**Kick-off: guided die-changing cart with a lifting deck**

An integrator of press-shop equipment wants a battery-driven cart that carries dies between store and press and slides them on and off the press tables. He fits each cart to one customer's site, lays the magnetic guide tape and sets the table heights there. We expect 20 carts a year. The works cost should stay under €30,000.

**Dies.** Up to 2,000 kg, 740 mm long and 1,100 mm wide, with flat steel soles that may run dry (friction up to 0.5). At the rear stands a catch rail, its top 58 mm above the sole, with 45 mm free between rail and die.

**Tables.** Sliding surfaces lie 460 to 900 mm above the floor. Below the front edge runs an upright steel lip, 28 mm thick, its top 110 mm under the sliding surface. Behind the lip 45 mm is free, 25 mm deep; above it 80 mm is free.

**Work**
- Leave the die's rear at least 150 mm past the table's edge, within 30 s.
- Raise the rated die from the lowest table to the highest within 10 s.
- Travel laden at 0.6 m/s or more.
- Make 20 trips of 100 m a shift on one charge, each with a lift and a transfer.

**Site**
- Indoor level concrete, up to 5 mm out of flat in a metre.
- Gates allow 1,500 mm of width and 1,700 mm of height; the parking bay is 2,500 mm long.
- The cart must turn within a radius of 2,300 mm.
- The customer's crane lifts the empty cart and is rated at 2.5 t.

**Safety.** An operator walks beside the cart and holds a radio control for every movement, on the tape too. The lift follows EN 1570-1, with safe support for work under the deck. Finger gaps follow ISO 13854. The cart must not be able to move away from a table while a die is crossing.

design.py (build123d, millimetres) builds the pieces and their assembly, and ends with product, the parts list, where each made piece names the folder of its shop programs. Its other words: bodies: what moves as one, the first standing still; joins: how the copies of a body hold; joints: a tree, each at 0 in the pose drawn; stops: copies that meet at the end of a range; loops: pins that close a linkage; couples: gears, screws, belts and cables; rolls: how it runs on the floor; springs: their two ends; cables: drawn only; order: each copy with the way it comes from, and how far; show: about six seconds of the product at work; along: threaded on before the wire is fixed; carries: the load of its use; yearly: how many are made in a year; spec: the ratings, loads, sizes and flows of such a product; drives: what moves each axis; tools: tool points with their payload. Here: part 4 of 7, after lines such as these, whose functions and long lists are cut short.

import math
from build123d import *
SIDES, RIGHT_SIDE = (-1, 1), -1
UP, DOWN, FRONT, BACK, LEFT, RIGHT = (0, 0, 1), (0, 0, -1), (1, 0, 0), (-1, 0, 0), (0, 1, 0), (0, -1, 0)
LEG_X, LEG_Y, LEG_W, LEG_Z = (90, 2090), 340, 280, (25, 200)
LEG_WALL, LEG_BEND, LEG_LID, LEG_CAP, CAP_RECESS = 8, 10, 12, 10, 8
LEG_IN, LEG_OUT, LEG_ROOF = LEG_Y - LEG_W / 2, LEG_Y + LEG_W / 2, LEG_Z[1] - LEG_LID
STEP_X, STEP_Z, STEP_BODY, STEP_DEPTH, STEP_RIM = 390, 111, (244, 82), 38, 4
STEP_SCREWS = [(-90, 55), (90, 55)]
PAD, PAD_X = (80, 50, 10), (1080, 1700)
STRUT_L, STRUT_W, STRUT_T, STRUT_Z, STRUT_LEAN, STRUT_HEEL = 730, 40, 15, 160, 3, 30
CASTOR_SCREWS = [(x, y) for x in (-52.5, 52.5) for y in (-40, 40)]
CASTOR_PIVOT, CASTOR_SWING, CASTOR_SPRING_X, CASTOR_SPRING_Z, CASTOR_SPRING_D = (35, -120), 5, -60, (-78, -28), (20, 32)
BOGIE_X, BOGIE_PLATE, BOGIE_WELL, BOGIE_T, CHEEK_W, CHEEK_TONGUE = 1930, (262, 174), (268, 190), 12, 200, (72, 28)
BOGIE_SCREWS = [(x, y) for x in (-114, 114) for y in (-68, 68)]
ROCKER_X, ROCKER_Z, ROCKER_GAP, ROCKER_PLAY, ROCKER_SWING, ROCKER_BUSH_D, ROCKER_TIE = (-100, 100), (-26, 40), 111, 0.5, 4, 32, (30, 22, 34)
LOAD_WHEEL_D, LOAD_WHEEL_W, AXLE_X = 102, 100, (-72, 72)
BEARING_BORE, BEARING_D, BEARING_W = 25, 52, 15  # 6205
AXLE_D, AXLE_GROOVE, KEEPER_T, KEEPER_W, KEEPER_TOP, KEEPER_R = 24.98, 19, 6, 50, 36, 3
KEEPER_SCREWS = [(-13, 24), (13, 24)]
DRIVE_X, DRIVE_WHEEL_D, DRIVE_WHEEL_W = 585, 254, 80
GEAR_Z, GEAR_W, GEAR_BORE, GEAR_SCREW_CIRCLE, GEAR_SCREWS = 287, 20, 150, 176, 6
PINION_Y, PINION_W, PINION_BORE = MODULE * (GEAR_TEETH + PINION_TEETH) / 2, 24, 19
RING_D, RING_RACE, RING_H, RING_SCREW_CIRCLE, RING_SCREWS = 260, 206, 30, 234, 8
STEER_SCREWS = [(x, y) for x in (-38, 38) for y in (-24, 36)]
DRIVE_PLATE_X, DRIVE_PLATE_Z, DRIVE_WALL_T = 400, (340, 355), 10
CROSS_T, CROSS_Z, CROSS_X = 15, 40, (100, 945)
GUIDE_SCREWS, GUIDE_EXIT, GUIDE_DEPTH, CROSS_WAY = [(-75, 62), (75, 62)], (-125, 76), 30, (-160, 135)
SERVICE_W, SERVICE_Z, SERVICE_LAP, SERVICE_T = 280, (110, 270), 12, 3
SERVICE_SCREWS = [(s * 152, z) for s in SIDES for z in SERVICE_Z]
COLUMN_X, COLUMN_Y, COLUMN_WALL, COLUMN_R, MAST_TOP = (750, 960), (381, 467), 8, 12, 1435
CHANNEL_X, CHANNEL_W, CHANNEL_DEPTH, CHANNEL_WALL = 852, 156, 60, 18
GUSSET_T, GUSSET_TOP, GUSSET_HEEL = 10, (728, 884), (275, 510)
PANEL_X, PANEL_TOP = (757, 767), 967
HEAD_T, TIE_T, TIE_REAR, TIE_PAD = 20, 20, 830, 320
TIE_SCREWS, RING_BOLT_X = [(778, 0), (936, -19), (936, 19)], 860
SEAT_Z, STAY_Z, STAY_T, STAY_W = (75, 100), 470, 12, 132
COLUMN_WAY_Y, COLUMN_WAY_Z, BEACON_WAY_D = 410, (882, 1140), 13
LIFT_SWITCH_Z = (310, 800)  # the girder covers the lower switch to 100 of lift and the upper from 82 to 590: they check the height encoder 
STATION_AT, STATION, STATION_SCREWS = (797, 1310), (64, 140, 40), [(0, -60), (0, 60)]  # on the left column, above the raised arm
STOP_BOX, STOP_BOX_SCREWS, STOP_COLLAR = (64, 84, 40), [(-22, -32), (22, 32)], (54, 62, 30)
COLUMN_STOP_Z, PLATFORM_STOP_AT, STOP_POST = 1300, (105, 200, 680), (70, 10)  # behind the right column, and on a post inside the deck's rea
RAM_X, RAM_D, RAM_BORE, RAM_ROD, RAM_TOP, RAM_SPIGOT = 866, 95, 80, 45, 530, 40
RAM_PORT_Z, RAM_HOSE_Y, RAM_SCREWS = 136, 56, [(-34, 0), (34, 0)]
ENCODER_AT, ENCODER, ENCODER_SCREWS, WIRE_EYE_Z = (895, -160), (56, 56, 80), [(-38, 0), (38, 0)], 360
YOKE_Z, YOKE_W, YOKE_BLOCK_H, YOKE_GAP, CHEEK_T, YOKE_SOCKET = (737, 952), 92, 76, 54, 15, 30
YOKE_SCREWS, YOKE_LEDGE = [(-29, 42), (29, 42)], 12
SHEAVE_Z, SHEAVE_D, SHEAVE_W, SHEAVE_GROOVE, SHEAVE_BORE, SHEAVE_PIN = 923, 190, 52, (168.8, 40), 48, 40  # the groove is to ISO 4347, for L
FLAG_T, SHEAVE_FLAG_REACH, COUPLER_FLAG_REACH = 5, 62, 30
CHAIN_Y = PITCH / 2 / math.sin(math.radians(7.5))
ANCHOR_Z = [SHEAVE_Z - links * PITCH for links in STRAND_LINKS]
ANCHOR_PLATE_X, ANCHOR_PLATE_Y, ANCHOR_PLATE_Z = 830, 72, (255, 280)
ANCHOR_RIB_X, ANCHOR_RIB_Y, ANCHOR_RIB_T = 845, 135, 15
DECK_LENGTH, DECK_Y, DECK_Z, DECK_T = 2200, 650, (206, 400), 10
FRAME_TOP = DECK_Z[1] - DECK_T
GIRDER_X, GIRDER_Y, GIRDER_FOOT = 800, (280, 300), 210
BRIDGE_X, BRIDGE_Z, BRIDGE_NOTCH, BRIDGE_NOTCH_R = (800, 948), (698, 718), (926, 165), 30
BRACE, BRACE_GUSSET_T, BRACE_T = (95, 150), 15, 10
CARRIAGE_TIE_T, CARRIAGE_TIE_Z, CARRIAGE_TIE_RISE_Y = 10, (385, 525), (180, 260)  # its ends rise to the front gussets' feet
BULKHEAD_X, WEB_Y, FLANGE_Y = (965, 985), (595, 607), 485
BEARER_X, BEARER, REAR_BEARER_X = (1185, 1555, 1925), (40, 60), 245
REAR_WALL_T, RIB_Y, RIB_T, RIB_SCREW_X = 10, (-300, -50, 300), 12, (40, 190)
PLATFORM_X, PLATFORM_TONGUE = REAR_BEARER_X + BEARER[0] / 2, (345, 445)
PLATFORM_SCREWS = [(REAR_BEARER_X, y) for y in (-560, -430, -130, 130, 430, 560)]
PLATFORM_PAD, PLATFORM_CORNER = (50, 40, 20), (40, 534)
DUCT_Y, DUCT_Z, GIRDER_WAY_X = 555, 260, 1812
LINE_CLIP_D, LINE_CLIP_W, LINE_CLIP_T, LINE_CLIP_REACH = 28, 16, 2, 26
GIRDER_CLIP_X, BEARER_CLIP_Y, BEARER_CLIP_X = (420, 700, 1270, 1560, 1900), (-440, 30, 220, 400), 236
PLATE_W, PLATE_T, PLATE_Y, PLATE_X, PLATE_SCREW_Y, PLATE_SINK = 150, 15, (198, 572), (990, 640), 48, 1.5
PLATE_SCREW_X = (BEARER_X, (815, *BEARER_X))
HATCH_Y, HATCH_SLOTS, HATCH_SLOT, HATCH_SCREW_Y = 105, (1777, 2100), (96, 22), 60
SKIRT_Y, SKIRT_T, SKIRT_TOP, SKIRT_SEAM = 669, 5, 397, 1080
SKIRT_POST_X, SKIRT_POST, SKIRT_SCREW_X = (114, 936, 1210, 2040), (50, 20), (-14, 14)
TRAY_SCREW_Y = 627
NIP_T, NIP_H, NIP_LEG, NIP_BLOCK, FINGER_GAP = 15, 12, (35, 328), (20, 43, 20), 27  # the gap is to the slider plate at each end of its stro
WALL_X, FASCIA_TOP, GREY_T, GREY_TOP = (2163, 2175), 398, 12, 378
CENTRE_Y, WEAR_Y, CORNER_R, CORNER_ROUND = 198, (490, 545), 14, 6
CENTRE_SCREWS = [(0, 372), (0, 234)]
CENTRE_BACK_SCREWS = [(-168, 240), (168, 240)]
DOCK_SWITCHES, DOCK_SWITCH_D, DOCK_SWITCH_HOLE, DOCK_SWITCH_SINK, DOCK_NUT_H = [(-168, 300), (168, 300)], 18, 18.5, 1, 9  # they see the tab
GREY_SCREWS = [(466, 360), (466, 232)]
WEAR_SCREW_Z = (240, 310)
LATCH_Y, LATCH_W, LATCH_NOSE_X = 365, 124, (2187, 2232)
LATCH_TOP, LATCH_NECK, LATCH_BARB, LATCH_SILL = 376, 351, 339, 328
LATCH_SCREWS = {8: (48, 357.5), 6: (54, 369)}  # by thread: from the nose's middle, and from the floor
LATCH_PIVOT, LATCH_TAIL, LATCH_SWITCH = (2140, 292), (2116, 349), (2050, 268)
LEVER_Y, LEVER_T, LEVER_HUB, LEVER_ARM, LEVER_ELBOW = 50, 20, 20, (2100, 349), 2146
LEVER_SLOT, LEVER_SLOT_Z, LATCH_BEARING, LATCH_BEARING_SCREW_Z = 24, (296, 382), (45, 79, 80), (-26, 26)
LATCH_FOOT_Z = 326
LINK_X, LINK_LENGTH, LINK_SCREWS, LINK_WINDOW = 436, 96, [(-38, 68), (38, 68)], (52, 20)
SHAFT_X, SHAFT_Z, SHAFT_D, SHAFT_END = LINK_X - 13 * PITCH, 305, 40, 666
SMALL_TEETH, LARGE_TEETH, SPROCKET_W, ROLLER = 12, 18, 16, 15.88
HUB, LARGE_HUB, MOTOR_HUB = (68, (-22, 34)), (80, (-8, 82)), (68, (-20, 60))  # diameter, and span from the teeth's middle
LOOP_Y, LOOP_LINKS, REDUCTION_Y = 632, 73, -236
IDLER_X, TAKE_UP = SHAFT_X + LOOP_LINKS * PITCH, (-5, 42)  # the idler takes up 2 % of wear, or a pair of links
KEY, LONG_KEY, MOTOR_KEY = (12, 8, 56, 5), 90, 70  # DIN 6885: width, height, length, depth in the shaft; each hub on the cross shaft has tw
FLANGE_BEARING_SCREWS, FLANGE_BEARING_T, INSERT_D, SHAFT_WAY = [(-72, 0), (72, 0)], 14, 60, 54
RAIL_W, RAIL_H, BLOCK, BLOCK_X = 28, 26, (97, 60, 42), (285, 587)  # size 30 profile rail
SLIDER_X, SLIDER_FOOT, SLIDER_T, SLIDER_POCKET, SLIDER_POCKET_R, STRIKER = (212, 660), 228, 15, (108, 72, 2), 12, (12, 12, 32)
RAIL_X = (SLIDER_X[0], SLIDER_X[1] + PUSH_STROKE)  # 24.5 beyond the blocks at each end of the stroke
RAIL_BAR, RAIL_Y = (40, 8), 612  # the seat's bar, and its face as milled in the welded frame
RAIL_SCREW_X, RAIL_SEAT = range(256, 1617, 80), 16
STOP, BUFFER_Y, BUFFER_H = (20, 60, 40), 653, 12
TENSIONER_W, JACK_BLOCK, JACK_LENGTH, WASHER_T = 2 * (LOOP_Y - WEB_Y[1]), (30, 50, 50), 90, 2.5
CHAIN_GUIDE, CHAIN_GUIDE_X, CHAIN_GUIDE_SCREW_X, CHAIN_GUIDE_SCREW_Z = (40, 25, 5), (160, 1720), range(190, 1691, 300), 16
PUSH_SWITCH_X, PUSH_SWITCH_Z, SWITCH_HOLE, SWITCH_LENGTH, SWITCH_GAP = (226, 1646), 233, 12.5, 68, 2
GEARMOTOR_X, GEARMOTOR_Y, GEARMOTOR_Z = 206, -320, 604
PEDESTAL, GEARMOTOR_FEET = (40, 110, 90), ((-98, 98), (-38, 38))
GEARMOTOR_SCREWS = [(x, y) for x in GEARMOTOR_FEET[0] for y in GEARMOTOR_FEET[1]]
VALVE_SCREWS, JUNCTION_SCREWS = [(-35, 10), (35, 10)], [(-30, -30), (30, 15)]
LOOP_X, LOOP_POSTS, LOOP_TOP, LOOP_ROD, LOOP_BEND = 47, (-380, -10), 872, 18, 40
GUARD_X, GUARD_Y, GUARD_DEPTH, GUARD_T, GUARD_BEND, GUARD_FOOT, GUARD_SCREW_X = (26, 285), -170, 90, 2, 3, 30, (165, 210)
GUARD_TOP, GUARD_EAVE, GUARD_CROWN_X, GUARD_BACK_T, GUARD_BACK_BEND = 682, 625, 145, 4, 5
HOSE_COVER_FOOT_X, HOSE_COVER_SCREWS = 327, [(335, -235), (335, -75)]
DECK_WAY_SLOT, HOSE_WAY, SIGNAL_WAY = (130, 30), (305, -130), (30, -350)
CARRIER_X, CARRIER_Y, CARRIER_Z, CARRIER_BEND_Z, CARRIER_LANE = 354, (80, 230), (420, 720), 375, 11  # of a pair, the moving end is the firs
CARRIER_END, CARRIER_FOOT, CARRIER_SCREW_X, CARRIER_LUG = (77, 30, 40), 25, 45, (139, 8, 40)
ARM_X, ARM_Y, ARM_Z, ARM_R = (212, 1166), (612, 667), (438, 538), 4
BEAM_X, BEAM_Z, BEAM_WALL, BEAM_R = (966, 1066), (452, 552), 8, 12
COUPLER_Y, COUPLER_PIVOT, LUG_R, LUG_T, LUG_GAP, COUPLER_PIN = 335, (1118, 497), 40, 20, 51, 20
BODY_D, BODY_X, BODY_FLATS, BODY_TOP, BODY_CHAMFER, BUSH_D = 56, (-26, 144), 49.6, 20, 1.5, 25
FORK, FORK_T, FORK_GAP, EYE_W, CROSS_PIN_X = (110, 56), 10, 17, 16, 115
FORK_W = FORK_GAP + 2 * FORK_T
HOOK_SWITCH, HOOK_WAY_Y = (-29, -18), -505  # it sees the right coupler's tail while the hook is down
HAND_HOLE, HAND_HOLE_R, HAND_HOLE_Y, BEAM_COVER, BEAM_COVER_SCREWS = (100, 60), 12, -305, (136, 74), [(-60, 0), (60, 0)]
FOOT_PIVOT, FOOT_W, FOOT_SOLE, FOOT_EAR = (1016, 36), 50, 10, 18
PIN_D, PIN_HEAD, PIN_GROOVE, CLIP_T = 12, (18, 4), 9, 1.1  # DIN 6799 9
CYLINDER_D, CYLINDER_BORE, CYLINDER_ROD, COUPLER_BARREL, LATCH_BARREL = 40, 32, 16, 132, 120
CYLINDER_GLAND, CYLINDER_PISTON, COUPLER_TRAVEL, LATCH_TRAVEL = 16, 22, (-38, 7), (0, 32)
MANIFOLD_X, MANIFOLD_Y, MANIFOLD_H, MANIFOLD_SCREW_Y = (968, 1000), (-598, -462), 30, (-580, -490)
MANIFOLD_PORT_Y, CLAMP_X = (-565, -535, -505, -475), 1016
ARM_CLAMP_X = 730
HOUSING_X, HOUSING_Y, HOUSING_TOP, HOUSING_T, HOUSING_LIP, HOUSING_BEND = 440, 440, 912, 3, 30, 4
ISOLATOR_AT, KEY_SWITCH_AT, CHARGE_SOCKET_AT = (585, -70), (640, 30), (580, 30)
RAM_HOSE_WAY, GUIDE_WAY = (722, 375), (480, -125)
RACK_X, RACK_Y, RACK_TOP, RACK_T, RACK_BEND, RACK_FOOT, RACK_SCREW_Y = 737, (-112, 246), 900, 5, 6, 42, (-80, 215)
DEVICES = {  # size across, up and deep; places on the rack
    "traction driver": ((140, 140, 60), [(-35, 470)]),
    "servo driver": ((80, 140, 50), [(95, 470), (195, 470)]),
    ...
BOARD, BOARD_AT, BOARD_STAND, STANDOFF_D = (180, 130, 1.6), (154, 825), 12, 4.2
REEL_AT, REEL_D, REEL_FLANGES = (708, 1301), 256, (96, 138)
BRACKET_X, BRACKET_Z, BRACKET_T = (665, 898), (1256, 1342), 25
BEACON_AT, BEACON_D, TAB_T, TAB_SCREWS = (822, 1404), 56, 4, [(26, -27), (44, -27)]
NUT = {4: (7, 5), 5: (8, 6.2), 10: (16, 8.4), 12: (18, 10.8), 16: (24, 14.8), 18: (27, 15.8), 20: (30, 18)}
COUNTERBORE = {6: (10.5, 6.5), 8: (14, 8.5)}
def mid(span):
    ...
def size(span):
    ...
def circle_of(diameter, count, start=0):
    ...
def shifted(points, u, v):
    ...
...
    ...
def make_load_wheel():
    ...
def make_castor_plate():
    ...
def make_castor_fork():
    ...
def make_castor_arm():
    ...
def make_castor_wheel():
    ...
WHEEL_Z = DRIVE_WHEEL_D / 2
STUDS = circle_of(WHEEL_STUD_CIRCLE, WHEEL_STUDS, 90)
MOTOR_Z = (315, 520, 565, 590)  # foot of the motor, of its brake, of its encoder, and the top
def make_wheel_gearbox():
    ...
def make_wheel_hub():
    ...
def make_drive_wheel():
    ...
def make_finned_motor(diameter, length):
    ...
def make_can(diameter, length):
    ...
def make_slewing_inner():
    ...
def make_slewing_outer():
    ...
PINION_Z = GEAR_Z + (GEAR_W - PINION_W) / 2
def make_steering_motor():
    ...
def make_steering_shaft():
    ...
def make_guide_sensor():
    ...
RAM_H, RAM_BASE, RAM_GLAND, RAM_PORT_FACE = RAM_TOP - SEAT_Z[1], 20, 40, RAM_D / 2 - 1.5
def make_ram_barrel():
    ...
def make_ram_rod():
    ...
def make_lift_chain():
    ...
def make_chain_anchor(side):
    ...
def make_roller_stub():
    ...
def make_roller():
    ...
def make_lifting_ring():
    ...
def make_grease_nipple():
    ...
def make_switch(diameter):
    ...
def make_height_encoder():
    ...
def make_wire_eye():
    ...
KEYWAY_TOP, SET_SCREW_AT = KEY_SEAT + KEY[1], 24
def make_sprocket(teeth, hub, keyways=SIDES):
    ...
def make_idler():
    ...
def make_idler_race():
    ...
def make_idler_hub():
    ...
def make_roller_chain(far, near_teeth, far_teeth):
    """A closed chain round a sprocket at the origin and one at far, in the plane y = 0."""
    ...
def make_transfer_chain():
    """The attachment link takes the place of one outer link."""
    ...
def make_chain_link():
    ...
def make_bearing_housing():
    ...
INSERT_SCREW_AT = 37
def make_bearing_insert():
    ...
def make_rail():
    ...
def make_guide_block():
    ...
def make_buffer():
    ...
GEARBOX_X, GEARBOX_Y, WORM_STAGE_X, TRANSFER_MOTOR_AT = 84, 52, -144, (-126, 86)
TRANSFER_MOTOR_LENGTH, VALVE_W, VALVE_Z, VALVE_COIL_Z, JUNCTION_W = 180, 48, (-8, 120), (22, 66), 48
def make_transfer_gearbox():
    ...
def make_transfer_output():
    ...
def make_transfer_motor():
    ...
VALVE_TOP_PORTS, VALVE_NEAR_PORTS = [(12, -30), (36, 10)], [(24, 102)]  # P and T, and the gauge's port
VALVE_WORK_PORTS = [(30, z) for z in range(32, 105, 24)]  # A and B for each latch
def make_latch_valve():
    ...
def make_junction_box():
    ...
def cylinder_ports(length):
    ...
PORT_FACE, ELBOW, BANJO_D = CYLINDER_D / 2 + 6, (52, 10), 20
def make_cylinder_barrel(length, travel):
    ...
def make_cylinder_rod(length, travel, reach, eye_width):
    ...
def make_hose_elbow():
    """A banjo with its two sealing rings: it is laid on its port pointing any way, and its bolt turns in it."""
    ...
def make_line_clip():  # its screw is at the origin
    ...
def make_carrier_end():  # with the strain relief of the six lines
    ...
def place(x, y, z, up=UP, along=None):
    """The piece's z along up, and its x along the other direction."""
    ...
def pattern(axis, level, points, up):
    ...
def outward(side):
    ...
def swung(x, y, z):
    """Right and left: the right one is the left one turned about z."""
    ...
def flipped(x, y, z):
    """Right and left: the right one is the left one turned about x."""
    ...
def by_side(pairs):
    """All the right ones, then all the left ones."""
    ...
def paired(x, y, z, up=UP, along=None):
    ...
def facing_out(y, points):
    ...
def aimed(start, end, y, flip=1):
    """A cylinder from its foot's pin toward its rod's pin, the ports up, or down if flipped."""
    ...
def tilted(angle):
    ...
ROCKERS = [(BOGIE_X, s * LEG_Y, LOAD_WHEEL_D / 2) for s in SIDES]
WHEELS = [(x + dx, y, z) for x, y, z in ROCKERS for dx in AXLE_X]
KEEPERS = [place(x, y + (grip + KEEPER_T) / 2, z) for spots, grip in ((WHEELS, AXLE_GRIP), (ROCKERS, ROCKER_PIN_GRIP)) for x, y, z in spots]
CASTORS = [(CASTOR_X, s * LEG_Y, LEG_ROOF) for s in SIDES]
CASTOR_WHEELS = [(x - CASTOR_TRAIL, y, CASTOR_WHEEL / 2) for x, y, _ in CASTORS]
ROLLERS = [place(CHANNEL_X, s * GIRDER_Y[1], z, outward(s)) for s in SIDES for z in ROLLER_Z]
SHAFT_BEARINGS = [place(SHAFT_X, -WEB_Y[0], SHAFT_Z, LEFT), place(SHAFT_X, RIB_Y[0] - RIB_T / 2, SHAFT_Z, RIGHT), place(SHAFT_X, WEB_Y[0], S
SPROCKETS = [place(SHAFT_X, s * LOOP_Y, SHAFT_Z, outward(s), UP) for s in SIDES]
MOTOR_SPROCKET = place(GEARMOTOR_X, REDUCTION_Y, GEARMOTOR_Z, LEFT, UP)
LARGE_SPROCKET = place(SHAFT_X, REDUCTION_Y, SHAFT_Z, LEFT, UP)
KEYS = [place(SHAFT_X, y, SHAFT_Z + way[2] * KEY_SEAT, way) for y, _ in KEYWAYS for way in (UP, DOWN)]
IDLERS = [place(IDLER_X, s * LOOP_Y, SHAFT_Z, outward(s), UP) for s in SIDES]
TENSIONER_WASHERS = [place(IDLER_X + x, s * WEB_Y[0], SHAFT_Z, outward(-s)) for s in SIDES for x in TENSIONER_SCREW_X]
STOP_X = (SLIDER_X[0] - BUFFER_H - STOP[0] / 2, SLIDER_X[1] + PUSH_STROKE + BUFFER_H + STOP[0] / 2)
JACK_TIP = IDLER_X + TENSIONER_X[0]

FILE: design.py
JACK_X = JACK_TIP + TAKE_UP[0] - 5 - JACK_BLOCK[0]  # the fork stays clear of the block's weld
GEARMOTOR = place(GEARMOTOR_X, GEARMOTOR_Y, GEARMOTOR_Z)
VALVE = GEARMOTOR * Pos(GEARBOX_X, 0, 0)
COUPLERS = paired(COUPLER_PIVOT[0], COUPLER_Y, COUPLER_PIVOT[1])
COUPLER_FOOT, COUPLER_EYE = (FOOT_PIVOT[0], BEAM_Z[1] + FOOT_PIVOT[1]), (COUPLER_PIVOT[0] + FORK[0], COUPLER_PIVOT[1] + FORK[1])
LATCH_FOOT = (BEARER_X[2] + BEARER[0] / 2 + FOOT_PIVOT[1], LATCH_FOOT_Z)
COUPLER_CYLINDERS = [aimed(COUPLER_FOOT, COUPLER_EYE, s * COUPLER_Y) for s in SIDES]
LATCH_CYLINDERS = [aimed(LATCH_FOOT, LATCH_TAIL, s * LATCH_Y, -1) for s in SIDES]
FEET = paired(COUPLER_FOOT[0], COUPLER_Y, COUPLER_FOOT[1])
LATCH_FEET = paired(LATCH_FOOT[0], LATCH_Y, LATCH_FOOT[1], FRONT, DOWN)
FOOT_PINS = [place(COUPLER_FOOT[0], s * COUPLER_Y - FOOT_W / 2, COUPLER_FOOT[1], RIGHT) for s in SIDES] + [place(LATCH_FOOT[0], s * (LATCH_Y + FOOT_W / 2), LATCH_FOOT[1], outward(s)) for s in SIDES]
FORK_PINS = [place(COUPLER_EYE[0], s * COUPLER_Y - FORK_W / 2, COUPLER_EYE[1], RIGHT) for s in SIDES] + [place(STRUT_PIVOT[0], s * (STRUT_Y - FORK_W / 2), STRUT_Z, outward(-s)) for s in SIDES]
NOSE_PINS = [c * place(CROSS_PIN_X, -BODY_FLATS / 2, 0, RIGHT) for c in COUPLERS]
LATCH_PINS = [place(x, s * (LATCH_Y + LATCH_GRIP / 2), z, outward(s)) for s in SIDES for x, z in (LATCH_PIVOT, LATCH_TAIL)]
CLIPS = [pin * Pos(0, 0, -grip - 0.325 - CLIP_T) for pins, grip in ((FOOT_PINS, FOOT_W), (FORK_PINS[:2], FORK_W), (NOSE_PINS, BODY_FLATS), (LATCH_PINS, LATCH_GRIP), (FORK_PINS[2:], FORK_W)) for pin in pins]
COUPLER_FLAGS = [place(COUPLER_PIVOT[0], s * (COUPLER_Y - LUG_GAP / 2 - LUG_T), COUPLER_PIVOT[1], outward(-s), BACK) for s in SIDES]
SHEAVE_FLAG = place(RAM_X + YOKE_GAP / 2 + CHEEK_T, 0, SHEAVE_Z, FRONT, DOWN)
MANIFOLD_ELBOWS = [place(MANIFOLD_X[1], y, BEAM_Z[1] + MANIFOLD_H / 2, FRONT, (0, *tilted(60))) for y in MANIFOLD_PORT_Y]
INLET_ELBOWS = [place(MANIFOLD_X[0], y, BEAM_Z[1] + MANIFOLD_H / 2, BACK, DOWN) for y in MANIFOLD_PORT_Y[:2]]
COUPLER_ELBOWS = [c * Location((x, 0, PORT_FACE), (0, 0, turn)) for c in COUPLER_CYLINDERS for (x, _), turn in zip(cylinder_ports(COUPLER_BARREL), (-100, -135))]
LATCH_ELBOWS = [c * Location((x, 0, PORT_FACE), (0, 0, -90 * s)) for c, s in zip(LATCH_CYLINDERS, SIDES) for x, _ in cylinder_ports(LATCH_BARREL)]
VALVE_ELBOWS = [VALVE * place(x, y, VALVE_Z[1], UP, LEFT) for x, y in VALVE_TOP_PORTS]
GAUGE_ELBOW = VALVE * place(VALVE_NEAR_PORTS[0][0], -GEARBOX_Y, VALVE_NEAR_PORTS[0][1], RIGHT, BACK)
HOSE_CLAMPS = [place(CLAMP_X, 0, BEAM_Z[1]), place(ARM_CLAMP_X, -ARM_Y[0], mid(ARM_Z), LEFT, UP)]
RAM_ELBOW = place(RAM_X, RAM_PORT_FACE, RAM_PORT_Z, LEFT, BACK)
WORK_ELBOWS = [VALVE * place(VALVE_W, y, z, FRONT, LEFT) for y, z in VALVE_WORK_PORTS]
HOSE_ELBOWS = [*MANIFOLD_ELBOWS, *INLET_ELBOWS, *COUPLER_ELBOWS, *LATCH_ELBOWS, RAM_ELBOW, *WORK_ELBOWS]
LINE_CLIPS = [  # along both side girders, under the rear bearer, and under the front one
    *[place(x, s * WEB_Y[0], DUCT_Z - LINE_CLIP_REACH, outward(-s), UP) for s in SIDES for x in GIRDER_CLIP_X],
    *[place(BEARER_CLIP_X, y, FRAME_TOP - BEARER[1], DOWN) for y in BEARER_CLIP_Y], place(BEARER_X[2], LINE_CLIP_REACH, FRAME_TOP - BEARER[1], DOWN, RIGHT),
]
CARRIER_ENDS = [place(CARRIER_X, y + s * CARRIER_FOOT, z, UP, (-s, 0, 0)) for s, y, z in zip(SIDES, CARRIER_Y, CARRIER_Z)]
CARRIER_LUGS = [place(CARRIER_X, y + s * (CARRIER_FOOT + CARRIER_LUG[1] / 2), z) for s, y, z in zip(SIDES, CARRIER_Y, CARRIER_Z)]
GUIDE_SENSORS = [place(DRIVE_PLATE_X, 0, GUIDE_SCREWS[0][1]), place(CROSS_X[1] + CROSS_T, 0, GUIDE_SCREWS[0][1], UP, BACK)]
STATION_PLACE = place(STATION_AT[0], COLUMN_Y[1], STATION_AT[1], LEFT, BACK)
STOP_BOX_HOLES = [(-y, z) for y, z in STOP_BOX_SCREWS]  # as seen from behind
STOP_BOXES = [place(COLUMN_X[0], -COLUMN_AT[1], COLUMN_STOP_Z, BACK, RIGHT), place(*PLATFORM_STOP_AT, BACK, RIGHT)]
LIFT_SWITCHES = [place(GIRDER_X - SWITCH_GAP, mid(GIRDER_Y), z, BACK) for z in LIFT_SWITCH_Z]
PUSH_SWITCHES = [place(x, SLIDER_T + SWITCH_GAP - ARM_Y[1], PUSH_SWITCH_Z, LEFT) for x in PUSH_SWITCH_X]
LATCH_SWITCHES = [place(LATCH_SWITCH[0], s * (LATCH_Y - LATCH_GRIP / 2 - SWITCH_GAP), LATCH_SWITCH[1], outward(-s)) for s in SIDES]
DOCK_SWITCH_PLACES = pattern("x", DECK_LENGTH - DOCK_SWITCH_SINK, DOCK_SWITCHES, BACK)
HOOK_SWITCH_PLACE = place(COUPLER_PIVOT[0] + HOOK_SWITCH[0], -COUPLER_Y, COUPLER_PIVOT[1] + HOOK_SWITCH[1], BACK)
SWITCH_NUTS = [  # two on a switch in a plain hole, one on a switch in a thread
    *[place(x, mid(GIRDER_Y), z, way) for z in LIFT_SWITCH_Z for x, way in zip(PANEL_X[::-1], (FRONT, BACK))],
    *[place(x, -WEB_Y[0], PUSH_SWITCH_Z, LEFT) for x in PUSH_SWITCH_X],
    *[place(LATCH_SWITCH[0], s * GIRDER_Y[0], LATCH_SWITCH[1], outward(-s)) for s in SIDES],
    place(BEAM_X[1], -COUPLER_Y, COUPLER_PIVOT[1] + HOOK_SWITCH[1], FRONT),
]
BRACES = [place(mid(BRACE_X), s * (GIRDER_Y[0] - (BRACE[0] + 8) / 2), BRIDGE_Z[0] - (BRACE[1] + 8) / 2, (0, s * BRACE_RUN[1], BRACE_RUN[0]), FRONT) for s in SIDES]
ANCHORS = [(-CHAIN_Y, SEAT_Z), (CHAIN_Y, ANCHOR_PLATE_Z)]
REEL = place(REEL_AT[0], -COLUMN_Y[1] - BRACKET_T, REEL_AT[1], RIGHT)
BEACON = place(BEACON_AT[0], -COLUMN_Y[1] - TAB_T, BEACON_AT[1], RIGHT)
BOARD_PLACE = place(RACK_X + RACK_T - BOARD_STAND, *BOARD_AT, BACK, RIGHT)
RING_NUTS = [place(*ISOLATOR_AT, LID_TOP), *pattern("z", HOUSING_TOP, [KEY_SWITCH_AT, CHARGE_SOCKET_AT], DOWN)]
RING_Z = GEAR_Z + GEAR_W
CABLE_BUSHES = [  # the piece that holds each, and its place
    ("Drive plate-1", place(*GUIDE_WAY, DRIVE_PLATE_Z[0], DOWN)), ("Drive plate-1", place(*RAM_HOSE_WAY, DRIVE_PLATE_Z[1])), ("Drive wall-1", place(DRIVE_PLATE_X, *GUIDE_EXIT, BACK)),
    ("Mast panel-1", place(PANEL_X[0], RAM_HOSE_Y, RAM_PORT_Z, BACK)), *[("Right column-1", place(COLUMN_X[0], -COLUMN_WAY_Y, z, BACK)) for z in COLUMN_WAY_Z],
    ("Rear platform-1", place(*SIGNAL_WAY, DECK_Z[1])), ("Carriage girder-1", place(GIRDER_WAY_X, -GIRDER_Y[1], DUCT_Z, RIGHT)),
    ("Left column-1", place(COLUMN_X[0], COLUMN_WAY_Y, COLUMN_WAY_Z[0], BACK)), ("Cross plate-2", place(CROSS_X[1] + CROSS_T, *CROSS_WAY, FRONT)),
    *[(f"Outer bulkhead-{k + 1}", place(x, s * DUCT_Y, DUCT_Z, way)) for k, s in enumerate(SIDES) for x, way in zip(BULKHEAD_X, (BACK, FRONT))],
    ("Beam-1", place(BEAM_X[0], HOOK_WAY_Y, mid(BEAM_Z), BACK)), ("Carriage girder-2", place(GIRDER_WAY_X, GIRDER_Y[1], DUCT_Z, LEFT)),
]


def on_rack(kind):
    return [place(RACK_X, y, z, BACK, RIGHT) for y, z in DEVICES[kind][1]]


def latch_screws(thread):
    y, z = LATCH_SCREWS[thread]
    return pattern("x", LATCH_NOSE_X[1] - COUNTERBORE[thread][1], [(s * LATCH_Y + k * y, z) for s in SIDES for k in (-1, 1)], FRONT)


if __name__ == "__main__":
    def copies(shape, places):
        return [spot * shape for spot in places]

    assembly = Compound(children=[
        *copies(make_leg(), paired(LEG_X[0], LEG_Y, LEG_Z[0])),  # Leg
        *copies(make_leg_lid(), paired(LEG_X[0], LEG_Y, LEG_ROOF)),  # Leg lid
        *copies(make_leg_cap(), [place(x, s * LEG_Y, LEG_Z[0]) for s in SIDES for x in (LEG_X[0] + CAP_RECESS, LEG_X[1] - CAP_RECESS - LEG_CAP)]),  # Leg cap
        *copies(make_rest_pad(), [place(x, s * mid(GIRDER_Y), LEG_Z[1]) for s in SIDES for x in PAD_X]),  # Rest pad
        *copies(make_cross_plate(), [place(x, 0, CROSS_Z) for x in CROSS_X]),  # Cross plate
        place(DRIVE_PLATE_X, 0, CROSS_Z) * make_drive_wall(),  # Drive wall-1
        place(DRIVE_X, 0, DRIVE_PLATE_Z[0]) * make_drive_plate(),  # Drive plate-1
        place(RAM_X, 0, SEAT_Z[0]) * make_ram_seat(),  # Ram seat-1
        place(RAM_X, 0, STAY_Z) * make_ram_stay(),  # Ram stay-1
        place(COLUMN_AT[0], -COLUMN_AT[1], LEG_Z[1]) * make_right_column(),  # Right column-1
        place(*COLUMN_AT, LEG_Z[1]) * make_left_column(),  # Left column-1
        *copies(make_mast_channel(), swung(CHANNEL_X, -COLUMN_Y[0], LEG_Z[1])[::-1]),  # Mast channel
        *copies(make_column_head(), paired(*COLUMN_AT, MAST_TOP)),  # Column head
        *copies(make_gusset(), paired(COLUMN_X[0], COLUMN_Y[1] - GUSSET_T / 2, LEG_Z[1])),  # Gusset
        place(PANEL_X[0], 0, CROSS_Z) * make_mast_panel(),  # Mast panel-1
        place(COLUMN_AT[0], 0, MAST_TOP) * make_top_tie(),  # Top tie-1
        *copies(make_cap_screw(12, 35), pattern("z", MAST_TOP + TIE_T, TOP_TIE_SCREWS, UP)),  # Tie screw
        *copies(make_lifting_ring(), paired(RING_BOLT_X, COLUMN_AT[1], MAST_TOP + TIE_T)),  # Lifting ring
        *copies(make_step_pocket(), [place(STEP_X, -LEG_OUT, STEP_Z, RIGHT), place(STEP_X, LEG_OUT, STEP_Z, LEFT, BACK)]),  # Step pocket
        *copies(make_button_screw(6, 12), facing_out(LEG_OUT + STEP_RIM, shifted(STEP_SCREWS, STEP_X, STEP_Z))),  # Step screw
        *copies(make_strut_bracket(), swung(STRUT_PIVOT[0], STRUT_Y, STRUT_Z)),  # Strut bracket
        *copies(make_service_strut(), paired(STRUT_PIVOT[0], STRUT_Y, STRUT_Z)),  # Service strut

        *copies(make_bogie_plate(), paired(BOGIE_X, LEG_Y, LEG_ROOF)),  # Bogie plate
        *copies(make_bogie_cheek(), [place(x, y + k * (BOGIE_GAP + BOGIE_T) / 2, z) for x, y, z in ROCKERS for k in (-1, 1)]),  # Bogie cheek
        *copies(make_rocker_plate(), [place(x, y + k * (ROCKER_GAP + BOGIE_T) / 2, z) for x, y, z in ROCKERS for k in (-1, 1)]),  # Rocker plate
        *copies(make_rocker_tie(), [place(*at) for at in ROCKERS]),  # Rocker tie
        *copies(make_rocker_bush(), [place(x, y + k * ROCKER_GAP / 2, z, outward(k)) for x, y, z in ROCKERS for k in (-1, 1)]),  # Rocker bush
        *copies(make_rocker_pin(), [place(x, y + ROCKER_PIN_GRIP / 2, z, LEFT) for x, y, z in ROCKERS]),  # Rocker pin
        *copies(make_load_wheel(), [place(*wheel, LEFT) for wheel in WHEELS]),  # Load wheel
        *copies(make_ring(34, BEARING_D, BEARING_W), [place(x, y + k * LOAD_WHEEL_W / 2, z, outward(-k)) for x, y, z in WHEELS for k in (-1, 1)]),  # Wheel bearing outer
        *copies(make_ring(BEARING_BORE, 33.6, BEARING_W), [place(x, y + k * LOAD_WHEEL_W / 2, z, outward(-k)) for x, y, z in WHEELS for k in (-1, 1)]),  # Wheel bearing inner
        *copies(make_wheel_spacer(), [place(x, y + k * LOAD_WHEEL_W / 2, z, outward(k)) for x, y, z in WHEELS for k in (-1, 1)]),  # Wheel spacer
        *copies(make_axle(), [place(x, y + AXLE_GRIP / 2, z, LEFT) for x, y, z in WHEELS]),  # Axle
        *copies(make_keeper(), KEEPERS),  # Keeper
        *copies(make_button_screw(8, 16), [keeper * p for keeper in KEEPERS for p in pattern("y", KEEPER_T / 2, KEEPER_SCREWS, LEFT)]),  # Keeper screw
        *copies(make_cap_screw(12, 25), [p for s in SIDES for p in pattern("z", LEG_ROOF - BOGIE_T, shifted(BOGIE_SCREWS, BOGIE_X, s * LEG_Y), DOWN)]),  # Bogie screw
        *copies(make_castor_plate(), [place(*at) for at in CASTORS]),  # Castor plate
        *copies(make_castor_fork(), [place(*at) for at in CASTORS]),  # Castor fork
        *copies(make_castor_arm(), [place(*at) for at in CASTORS]),  # Castor arm
        *copies(make_ring(*CASTOR_SPRING_D, size(CASTOR_SPRING_Z)), [place(x + CASTOR_SPRING_X, y, z + CASTOR_SPRING_Z[0]) for x, y, z in CASTORS]),  # Castor spring
        *copies(make_castor_wheel(), [place(*at, LEFT) for at in CASTOR_WHEELS]),  # Castor wheel
        *copies(make_cap_screw(10, 20), [p for x, y, z in CASTORS for p in pattern("z", z - 8, shifted(CASTOR_SCREWS, x, y), DOWN)]),  # Castor screw

        place(DRIVE_X, 0, 0) * make_wheel_gearbox(),  # Wheel gearbox-1
        place(DRIVE_X, 0, WHEEL_Z) * make_wheel_hub(),  # Wheel hub-1
        place(DRIVE_X, 0, WHEEL_Z, LEFT, UP) * make_drive_wheel(),  # Drive wheel-1
        *copies(make_nut(12), pattern("y", 0, shifted(STUDS, DRIVE_X, WHEEL_Z), RIGHT)),  # Wheel nut
        place(DRIVE_X, 0, MOTOR_Z[0]) * make_finned_motor(140, MOTOR_Z[1] - MOTOR_Z[0]),  # Traction motor-1
        place(DRIVE_X, 0, MOTOR_Z[1]) * make_can(110, MOTOR_Z[2] - MOTOR_Z[1]),  # Traction brake-1
        place(DRIVE_X, 0, MOTOR_Z[2]) * make_can(60, MOTOR_Z[3] - MOTOR_Z[2]),  # Traction encoder-1
        place(DRIVE_X, 0, GEAR_Z) * make_steering_gear(),  # Steering gear-1
        place(DRIVE_X, 0, RING_Z) * make_slewing_inner(),  # Slewing inner ring-1
        place(DRIVE_X, 0, RING_Z) * make_slewing_outer(),  # Slewing outer ring-1
        *copies(make_cap_screw(8, 65), pattern("z", RING_Z + RING_H, shifted(circle_of(GEAR_SCREW_CIRCLE, GEAR_SCREWS), DRIVE_X, 0), UP)),  # Gear screw
        *copies(make_cap_screw(8, 30), pattern("z", DRIVE_PLATE_Z[1], shifted(circle_of(RING_SCREW_CIRCLE, RING_SCREWS, 22.5), DRIVE_X, 0), UP)),  # Slewing screw
        place(DRIVE_X, PINION_Y, DRIVE_PLATE_Z[1]) * make_steering_motor(),  # Steering motor-1
        place(DRIVE_X, PINION_Y, PINION_Z, UP, RIGHT) * make_steering_shaft(),  # Steering shaft-1
        place(DRIVE_X, PINION_Y, PINION_Z, UP, RIGHT) * make_steering_pinion(),  # Steering pinion-1
        place(DRIVE_X, PINION_Y, PINION_Z, DOWN) * make_ring(8.4, 24, 2),  # Pinion washer-1
        place(DRIVE_X, PINION_Y, PINION_Z - 2, DOWN) * make_cap_screw(8, 16),  # Pinion screw-1
        *copies(make_cap_screw(8, 25), pattern("z", DRIVE_PLATE_Z[1] + 10, shifted(STEER_SCREWS, DRIVE_X, PINION_Y), UP)),  # Steering screw
        *copies(make_guide_sensor(), GUIDE_SENSORS),  # Guide sensor
        *copies(make_cap_screw(6, 40), [sensor * place(-GUIDE_DEPTH, y, 0, BACK) for sensor in GUIDE_SENSORS for y, _ in GUIDE_SCREWS]),  # Sensor screw
        place(DRIVE_PLATE_X, 0, SERVICE_Z[0]) * make_service_cover(),  # Service cover-1
        *copies(make_button_screw(6, 12), pattern("x", DRIVE_PLATE_X - SERVICE_T, SERVICE_SCREWS, BACK)),  # Cover screw

        place(RAM_X, 0, SEAT_Z[1]) * make_ram_barrel(),  # Ram barrel-1
        place(RAM_X, 0, SEAT_Z[1]) * make_ram_rod(),  # Ram rod-1
        *copies(make_cap_screw(10, 40), pattern("z", SEAT_Z[0], shifted(RAM_SCREWS, RAM_X, 0), DOWN)),  # Ram screw
        place(RAM_X, 0, YOKE_Z[0]) * make_yoke_block(),  # Yoke block-1
        place(RAM_X, 0, YOKE_Z[0] + YOKE_BLOCK_H) * make_cap_screw(12, 65),  # Rod screw-1
        *copies(make_yoke_cheek(), [place(RAM_X + x, 0, YOKE_Z[0]) for x in (-YOKE_GAP / 2 - CHEEK_T, YOKE_GAP / 2)]),  # Yoke cheek
        *copies(make_cap_screw(10, 35), [p for k in (-1, 1) for p in pattern("x", RAM_X + k * (YOKE_GAP / 2 + CHEEK_T), shifted(YOKE_SCREWS, 0, YOKE_Z[0]), (k, 0, 0))]),  # Yoke screw
        place(RAM_X, 0, SHEAVE_Z, FRONT) * make_sheave(),  # Sheave-1
        *copies(make_sheave_bush(), [place(RAM_X + k * SHEAVE_W / 2, 0, SHEAVE_Z, (-k, 0, 0)) for k in (-1, 1)]),  # Sheave bush
        SHEAVE_FLAG * make_sheave_pin(),  # Sheave pin-1
        SHEAVE_FLAG * make_sheave_flag(),  # Sheave flag-1
        SHEAVE_FLAG * Pos(SHEAVE_FLAG_REACH, 0, FLAG_T) * make_button_screw(8, 16),  # Sheave flag screw-1
        SHEAVE_FLAG * place(0, 0, -SHEAVE_GRIP, DOWN) * make_grease_nipple(),  # Grease nipple-1
        place(RAM_X, 0, SHEAVE_Z) * make_lift_chain(),  # Lift chain-1
        place(RAM_X, -CHAIN_Y, ANCHOR_Z[0]) * make_chain_anchor(0),  # Mast anchor-1
        place(RAM_X, CHAIN_Y, ANCHOR_Z[1]) * make_chain_anchor(1),  # Deck anchor-1
        *copies(make_nut(20), [place(RAM_X, y, z, way) for y, span in ANCHORS for z, way in zip(span, (DOWN, UP))]),  # Anchor nut
        *copies(make_nut(20, 10), [place(RAM_X, y, span[0] - NUT[20][1], DOWN) for y, span in ANCHORS]),  # Anchor locknut
        place(*ENCODER_AT, SEAT_Z[1]) * make_height_encoder(),  # Height encoder-1
        *copies(make_button_screw(6, 16), pattern("z", SEAT_Z[1] + 4, shifted(ENCODER_SCREWS, *ENCODER_AT), UP)),  # Encoder screw
        place(BULKHEAD_X[0], ENCODER_AT[1], WIRE_EYE_Z, BACK, UP) * make_wire_eye(),  # Wire eye-1

        *copies(make_carriage_girder(), paired(GIRDER_X, mid(GIRDER_Y), GIRDER_FOOT)),  # Carriage girder
        place(BRIDGE_X[1], 0, BRIDGE_Z[0]) * make_bridge(),  # Bridge-1
        *copies(make_bridge_gusset(), by_side([swung(x, -GIRDER_Y[0], BRIDGE_Z[0])[::-1] for x in (BRACE_X[0] + BRACE_GUSSET_T / 2, BRACE_X[1] - BRACE_GUSSET_T / 2)])),  # Bridge gusset
        *copies(make_bridge_brace(), BRACES),  # Bridge brace
        place(BRACE_X[1] - CARRIAGE_TIE_T, 0, CARRIAGE_TIE_Z[0]) * make_carriage_tie(),  # Carriage tie-1

        place(BULKHEAD_X[0], 0, FRAME_TOP) * make_centre_bulkhead(),  # Centre bulkhead-1
        *copies(make_outer_bulkhead(), swung(mid(BULKHEAD_X), GIRDER_Y[1], FRAME_TOP)),  # Outer bulkhead
        place(RAM_X, CHAIN_Y, ANCHOR_PLATE_Z[0]) * make_anchor_plate(),  # Anchor plate-1
        place(BULKHEAD_X[0], ANCHOR_RIB_Y, ANCHOR_PLATE_Z[1]) * make_anchor_rib(),  # Anchor rib-1
        *copies(make_deck_bearer(), [place(x, 0, FRAME_TOP) for x in BEARER_X[:2]]),  # Deck bearer
        place(BEARER_X[2], 0, FRAME_TOP) * make_front_bearer(),  # Front bearer-1
        place(REAR_BEARER_X, 0, FRAME_TOP) * make_rear_bearer(),  # Rear bearer-1
        *copies(make_side_girder(), paired(REAR_WALL_T, mid(WEB_Y), DECK_Z[0])),  # Side girder
        *copies(make_rail_seat(), swung(mid(RAIL_X), WEB_Y[1], SHAFT_Z)),  # Rail seat
        *copies(make_rear_rib(), [place(SHAFT_X, y, SHAFT_Z) for y in RIB_Y]),  # Rear rib
        place(0, 0, DECK_Z[0]) * make_rear_wall(),  # Rear wall-1
        *copies(make_platform_pad(), paired(REAR_WALL_T, PLATFORM_CORNER[1], FRAME_TOP)),  # Platform pad
        *copies(make_side_flange(), flipped(PLATFORM_X, PLATE_Y[1], FRAME_TOP + DECK_T / 2)),  # Side flange
        *copies(make_thread_pad(), by_side([paired(x, y, FRAME_TOP) for x, y in THREAD_PADS])),  # Thread pad
        place(WALL_X[0], 0, DECK_Z[0]) * make_front_wall(),  # Front wall-1
        *copies(make_corner_block(), [place(WALL_X[1], s * WEAR_Y[1], DECK_Z[0] + FASCIA_H / 2, FRONT, outward(s)) for s in SIDES]),  # Corner block
        *copies(make_skirt_post(), by_side([swung(x, WEB_Y[1], SKIRT_SCREW_Z) for x in SKIRT_POST_X])),  # Skirt post
        *copies(make_stop_block(), by_side([swung(x, WEB_Y[1], SHAFT_Z) for x in STOP_X])),  # Stop block
        *copies(make_jack_block(), swung(JACK_X + JACK_BLOCK[0] / 2, WEB_Y[1], SHAFT_Z)),  # Jack block
        *copies(make_nip_block(), swung(NIP_X[0] - NIP_BLOCK[0] / 2, WEB_Y[1], FRAME_TOP - 1)),  # Nip block
        *copies(make_roller_stub(), ROLLERS),  # Roller stub
        *copies(make_roller(), ROLLERS),  # Mast roller

        *copies(make_wear_strip(), paired(WALL_X[1], mid(WEAR_Y), DECK_Z[0])),  # Wear strip
        *copies(make_cap_screw(8, 25), pattern("x", WALL_X[0], [(s * mid(WEAR_Y), z) for s in SIDES for z in WEAR_SCREW_Z], BACK)),  # Wear strip screw
        place(WALL_X[1], 0, DECK_Z[0]) * make_centre_plate(),  # Centre plate-1
        *copies(make_sunk_screw(8, 35), pattern("x", DECK_LENGTH, CENTRE_SCREWS, FRONT)),  # Centre plate screw
        *copies(make_cap_screw(8, 25), pattern("x", WALL_X[0], CENTRE_BACK_SCREWS, BACK)),  # Centre back screw
        *copies(make_switch(DOCK_SWITCH_D), DOCK_SWITCH_PLACES),  # Dock switch
        *copies(make_nut(DOCK_SWITCH_D, DOCK_NUT_H), pattern("x", WALL_X[0], DOCK_SWITCHES, BACK)),  # Dock switch nut
        place(WALL_X[1], -LATCH_Y, DECK_Z[0]) * make_right_front_plate(),  # Right front plate-1
        place(WALL_X[1], LATCH_Y, DECK_Z[0]) * make_left_front_plate(),  # Left front plate-1
        *copies(make_sunk_screw(10, 25), pattern("x", WALL_X[1] + GREY_T, [(s * y, z) for s in SIDES for y, z in GREY_SCREWS], FRONT)),  # Front plate screw
        *copies(make_latch_bearing(), paired(LATCH_PIVOT[0], LATCH_Y, LATCH_PIVOT[1])),  # Latch bearing
        *copies(make_sunk_screw(10, 30), pattern("x", WALL_X[1], LATCH_BEARING_SCREWS, FRONT)),  # Latch bearing screw
        *copies(make_latch_lever(), [place(LATCH_PIVOT[0], s * LATCH_Y + LEVER_Y, LATCH_PIVOT[1]) for s in SIDES]),  # Latch lever
        *copies(make_mirrored_latch_lever(), [place(LATCH_PIVOT[0], s * LATCH_Y - LEVER_Y, LATCH_PIVOT[1]) for s in SIDES]),  # Mirrored latch lever
        *copies(make_latch_nose(), paired(LATCH_NOSE_X[0], LATCH_Y, LATCH_TOP)),  # Latch nose
        *copies(make_cap_screw(8, 50), latch_screws(8)),  # Latch screw
        *copies(make_cap_screw(6, 50), latch_screws(6)),  # Upper latch screw
        *copies(make_latch_pin(), LATCH_PINS),  # Latch pin
        *copies(make_cylinder_barrel(LATCH_BARREL, LATCH_TRAVEL), LATCH_CYLINDERS),  # Latch barrel
        *copies(make_cylinder_rod(LATCH_BARREL, LATCH_TRAVEL, math.dist(LATCH_FOOT, LATCH_TAIL), LATCH_BEARING[1]), LATCH_CYLINDERS),  # Latch rod

        *copies(make_lane_plate(), flipped(WALL_X[0], PLATE_Y[0], FRAME_TOP + DECK_T / 2)),  # Lane plate
        place(WALL_X[0], 0, FRAME_TOP) * make_hatch(),  # Hatch-1
        *copies(make_sunk_screw(8, 20), paired(mid(BULKHEAD_X), HATCH_SCREW_Y, DECK_Z[1])),  # Hatch screw
        *copies(make_inner_deck_plate(), paired(WALL_X[0], PLATE_Y[0], DECK_Z[1])),  # Inner deck plate
        *copies(make_outer_deck_plate(), paired(WALL_X[0], PLATE_Y[1], DECK_Z[1])),  # Outer deck plate
        *copies(make_sunk_screw(16, 40), pattern("z", DECK_Z[1] + PLATE_T - PLATE_SINK, [(x, y) for x in PLATE_SCREW_X[0] for y in plate_screw_y(0)], UP)),  # Inner plate screw
        *copies(make_sunk_screw(16, 30), pattern("z", DECK_Z[1] + PLATE_T - PLATE_SINK, [(x, y) for x in PLATE_SCREW_X[1] for y in plate_screw_y(1)], UP)),  # Outer plate screw
        place(0, 0, FRAME_TOP) * make_rear_platform(),  # Rear platform-1
        *copies(make_sunk_screw(10, 25), pattern("z", DECK_Z[1], PLATFORM_SCREWS + PLATFORM_CORNERS, UP)),  # Platform screw
        CARRIER_LUGS[0] * make_platform_lug(),  # Platform lug-1
        *copies(make_carrier_end(), CARRIER_ENDS),  # Carrier end
        *copies(make_cap_screw(5, 14), [end * place(k * CARRIER_SCREW_X, 6, 0, LEFT) for end in CARRIER_ENDS for k in SIDES]),  # Carrier screw
        *copies(make_line_clip(), LINE_CLIPS),  # Line clip
        *copies(make_button_screw(6, 12), [clip * Pos(0, 0, LINE_CLIP_T) for clip in LINE_CLIPS]),  # Line clip screw
        *copies(make_rear_skirt(), paired(SKIRT_SEAM, SKIRT_Y + SKIRT_T / 2, DECK_Z[0])),  # Rear skirt
        *copies(make_front_skirt(), paired(SKIRT_SEAM, SKIRT_Y + SKIRT_T / 2, DECK_Z[0])),  # Front skirt
        *copies(make_rear_nip_cover(), paired(NIP_X[0], SKIRT_Y - NIP_T / 2, SKIRT_TOP)),  # Rear nip cover
        *copies(make_front_nip_cover(), paired(NIP_X[1], SKIRT_Y - NIP_T / 2, SKIRT_TOP)),  # Front nip cover
        *copies(make_button_screw(8, 16), facing_out(SKIRT_Y + SKIRT_T, [(x + k, SKIRT_SCREW_Z) for x in SKIRT_POST_X for k in SKIRT_SCREW_X])),  # Skirt screw
        *copies(make_chain_tray(), flipped(0, TRAY_SCREW_Y, DECK_Z[0] - GUARD_T / 2)),  # Chain tray
        place(0, 0, GIRDER_FOOT - GUARD_T) * make_sprocket_guard(),  # Sprocket guard-1
        *copies(make_button_screw(6, 12), by_side([paired(x, TRAY_SCREW_Y, DECK_Z[0] - GUARD_T, DOWN) for x in SKIRT_POST_X]) + pattern("z", GIRDER_FOOT - GUARD_T, RIB_SCREWS, DOWN)),  # Tray screw

        *copies(make_rail(), flipped(RAIL_X[0], RAIL_Y, SHAFT_Z)),  # Rail
        *copies(make_cap_screw(8, 30), facing_out(RAIL_Y + RAIL_SEAT, [(x, SHAFT_Z) for x in RAIL_SCREW_X])),  # Rail screw
        *copies(make_guide_block(), by_side([flipped(x, RAIL_Y, SHAFT_Z) for x in BLOCK_X])),  # Guide block
        *copies(make_buffer(), [place(x + k * STOP[0] / 2, s * BUFFER_Y, SHAFT_Z, (k, 0, 0)) for s in SIDES for x, k in zip(STOP_X, (1, -1))]),  # Buffer
        *copies(make_chain_guide(), by_side([swung(mid(CHAIN_GUIDE_X), WEB_Y[1], z) for z in CHAIN_GUIDE_Z])),  # Chain guide
        *copies(make_sunk_screw(6, 16), facing_out(WEB_Y[1] + CHAIN_GUIDE[2], CHAIN_GUIDE_SCREWS)),  # Chain guide screw
        *copies(make_bearing_housing(), SHAFT_BEARINGS),  # Bearing housing
        *copies(make_bearing_insert(), SHAFT_BEARINGS),  # Bearing insert
        *copies(make_cap_screw(12, 25), [b * Pos(x, y, FLANGE_BEARING_T) for b in SHAFT_BEARINGS for x, y in FLANGE_BEARING_SCREWS]),  # Bearing screw
        *copies(make_set_screw(8, 10), [b * place(SHAFT_D / 2 + 10, 0, INSERT_SCREW_AT, FRONT) for b in SHAFT_BEARINGS]),  # Insert set screw
        place(SHAFT_X, 0, SHAFT_Z) * make_cross_shaft(),  # Cross shaft-1
        *copies(make_key(KEY[2]), KEYS[:4]),  # Key
        *copies(make_key(LONG_KEY), KEYS[4:]),  # Long key
        *copies(make_sprocket(SMALL_TEETH, HUB), SPROCKETS),  # Sprocket
        MOTOR_SPROCKET * make_sprocket(SMALL_TEETH, MOTOR_HUB, keyways=[1]),  # Motor sprocket-1
        LARGE_SPROCKET * make_sprocket(LARGE_TEETH, LARGE_HUB),  # Large sprocket-1
        *copies(make_set_screw(8, 10), [s * place(KEYWAY_TOP + 10, 0, SET_SCREW_AT, FRONT) for s in [*SPROCKETS, MOTOR_SPROCKET, LARGE_SPROCKET]]),  # Sprocket set screw
        *copies(make_idler(), IDLERS),  # Idler
        *copies(make_idler_race(), IDLERS),  # Idler race
        *copies(make_idler_hub(), IDLERS),  # Idler hub
        *copies(make_idler_pin(), facing_out(WEB_Y[1], [(IDLER_X, SHAFT_Z)])),  # Idler pin
        *copies(make_tensioner(), flipped(IDLER_X, LOOP_Y, SHAFT_Z)),  # Tensioner
        *copies(make_ring(13, 24, WASHER_T), TENSIONER_WASHERS),  # Idler washer
        *copies(make_hex_bolt(12, 35), [washer * Pos(0, 0, WASHER_T) for washer in TENSIONER_WASHERS]),  # Idler screw
        *copies(make_hex_bolt(16, JACK_LENGTH), paired(JACK_TIP - JACK_LENGTH, LOOP_Y, SHAFT_Z, BACK)),  # Jack screw
        *copies(make_nut(16, 8), paired(JACK_X, LOOP_Y, SHAFT_Z, BACK)),  # Jack locknut
        *copies(make_transfer_chain(), paired(SHAFT_X, LOOP_Y, SHAFT_Z)),  # Transfer chain
        place(SHAFT_X, REDUCTION_Y, SHAFT_Z) * make_roller_chain((GEARMOTOR_X - SHAFT_X, GEARMOTOR_Z - SHAFT_Z), LARGE_TEETH, SMALL_TEETH),  # Reduction chain-1
        *copies(make_chain_link(), swung(LINK_X, LOOP_Y, SHAFT_Z)),  # Attachment link

        *copies(make_pedestal(), [place(GEARMOTOR_X + x, GEARMOTOR_Y, DECK_Z[1]) for x in GEARMOTOR_FEET[0]]),  # Pedestal
        GEARMOTOR * make_transfer_gearbox(),  # Transfer gearbox-1
        GEARMOTOR * make_transfer_output(),  # Transfer output-1
        GEARMOTOR * place(TRANSFER_MOTOR_AT[0], GEARBOX_Y, TRANSFER_MOTOR_AT[1], LEFT) * make_transfer_motor(),  # Transfer motor-1
        GEARMOTOR * place(TRANSFER_MOTOR_AT[0], GEARBOX_Y + TRANSFER_MOTOR_LENGTH, TRANSFER_MOTOR_AT[1], LEFT) * make_can(110, 55),  # Transfer brake-1
        *copies(make_cap_screw(10, 120), pattern("z", FRAME_TOP, shifted(GEARMOTOR_SCREWS, GEARMOTOR_X, GEARMOTOR_Y), DOWN)),  # Gearmotor screw
        VALVE * make_latch_valve(),  # Latch valve-1
        *copies(make_can(38, 34), [VALVE * place(VALVE_W / 2, -GEARBOX_Y, z, RIGHT) for z in VALVE_COIL_Z]),  # Valve coil
        *copies(make_cap_screw(6, 60), [VALVE * p for p in pattern("x", VALVE_W, VALVE_SCREWS, FRONT)]),  # Valve screw
        *copies(make_hose_elbow(), VALVE_ELBOWS),  # Valve elbow
        GAUGE_ELBOW * make_hose_elbow(),  # Gauge elbow-1
        GEARMOTOR * Pos(WORM_STAGE_X, 0, 0) * make_junction_box(),  # Junction box-1
        *copies(make_cap_screw(5, 60), [GEARMOTOR * p for p in pattern("x", WORM_STAGE_X - JUNCTION_W, JUNCTION_SCREWS, BACK)]),  # Junction screw
        place(0, GUARD_Y, DECK_Z[1]) * make_chain_guard(),  # Chain guard-1
        place(0, GUARD_Y - GUARD_DEPTH, DECK_Z[1]) * make_guard_back(),  # Guard back-1
        *copies(make_button_screw(6, 12), pattern("z", DECK_Z[1] + GUARD_T, GUARD_SCREWS, UP) + pattern("z", DECK_Z[1] + GUARD_BACK_T, GUARD_BACK_SCREWS, UP)),  # Guard screw
        place(LOOP_X, LOOP_POSTS[0], FRAME_TOP) * make_guard_loop(),  # Guard loop-1
        place(0, 0, DECK_Z[1]) * make_hose_cover(),  # Hose cover-1
        *copies(make_button_screw(6, 12), pattern("z", DECK_Z[1] + GUARD_T, HOSE_COVER_SCREWS, UP)),  # Hose cover screw
        place(*PLATFORM_STOP_AT[:2], DECK_Z[1]) * make_stop_post(),  # Stop post-1

        *copies(make_side_arm(), flipped(ARM_X[0], ARM_Y[0], mid(ARM_Z))),  # Side arm
        *copies(make_slider_plate(), swung(LINK_X, ARM_Y[1] - SLIDER_T, SHAFT_Z)),  # Slider plate
        *copies(make_striker(), [place(x + k * STRIKER[0] / 2, s * (ARM_Y[1] - SLIDER_T - STRIKER[1] / 2), SHAFT_Z) for s in SIDES for x, k in zip(SLIDER_X, (1, -1))]),  # Striker
        *copies(make_sunk_screw(8, 25), facing_out(ARM_Y[1], shifted(GUIDE_BLOCK_SCREWS, LINK_X, SHAFT_Z))),  # Block screw
        *copies(make_sunk_screw(8, 25), facing_out(ARM_Y[1], shifted(LINK_SCREWS, LINK_X, SHAFT_Z))),  # Link screw
        place(mid(BEAM_X), 0, mid(BEAM_Z)) * make_beam(),  # Beam-1
        place(BEAM_X[0], HAND_HOLE_Y, mid(BEAM_Z)) * make_beam_cover(),  # Beam cover-1
        *copies(make_button_screw(5, 10), pattern("x", BEAM_X[0] - GUARD_T, shifted(BEAM_COVER_SCREWS, HAND_HOLE_Y, mid(BEAM_Z)), BACK)),  # Beam cover screw
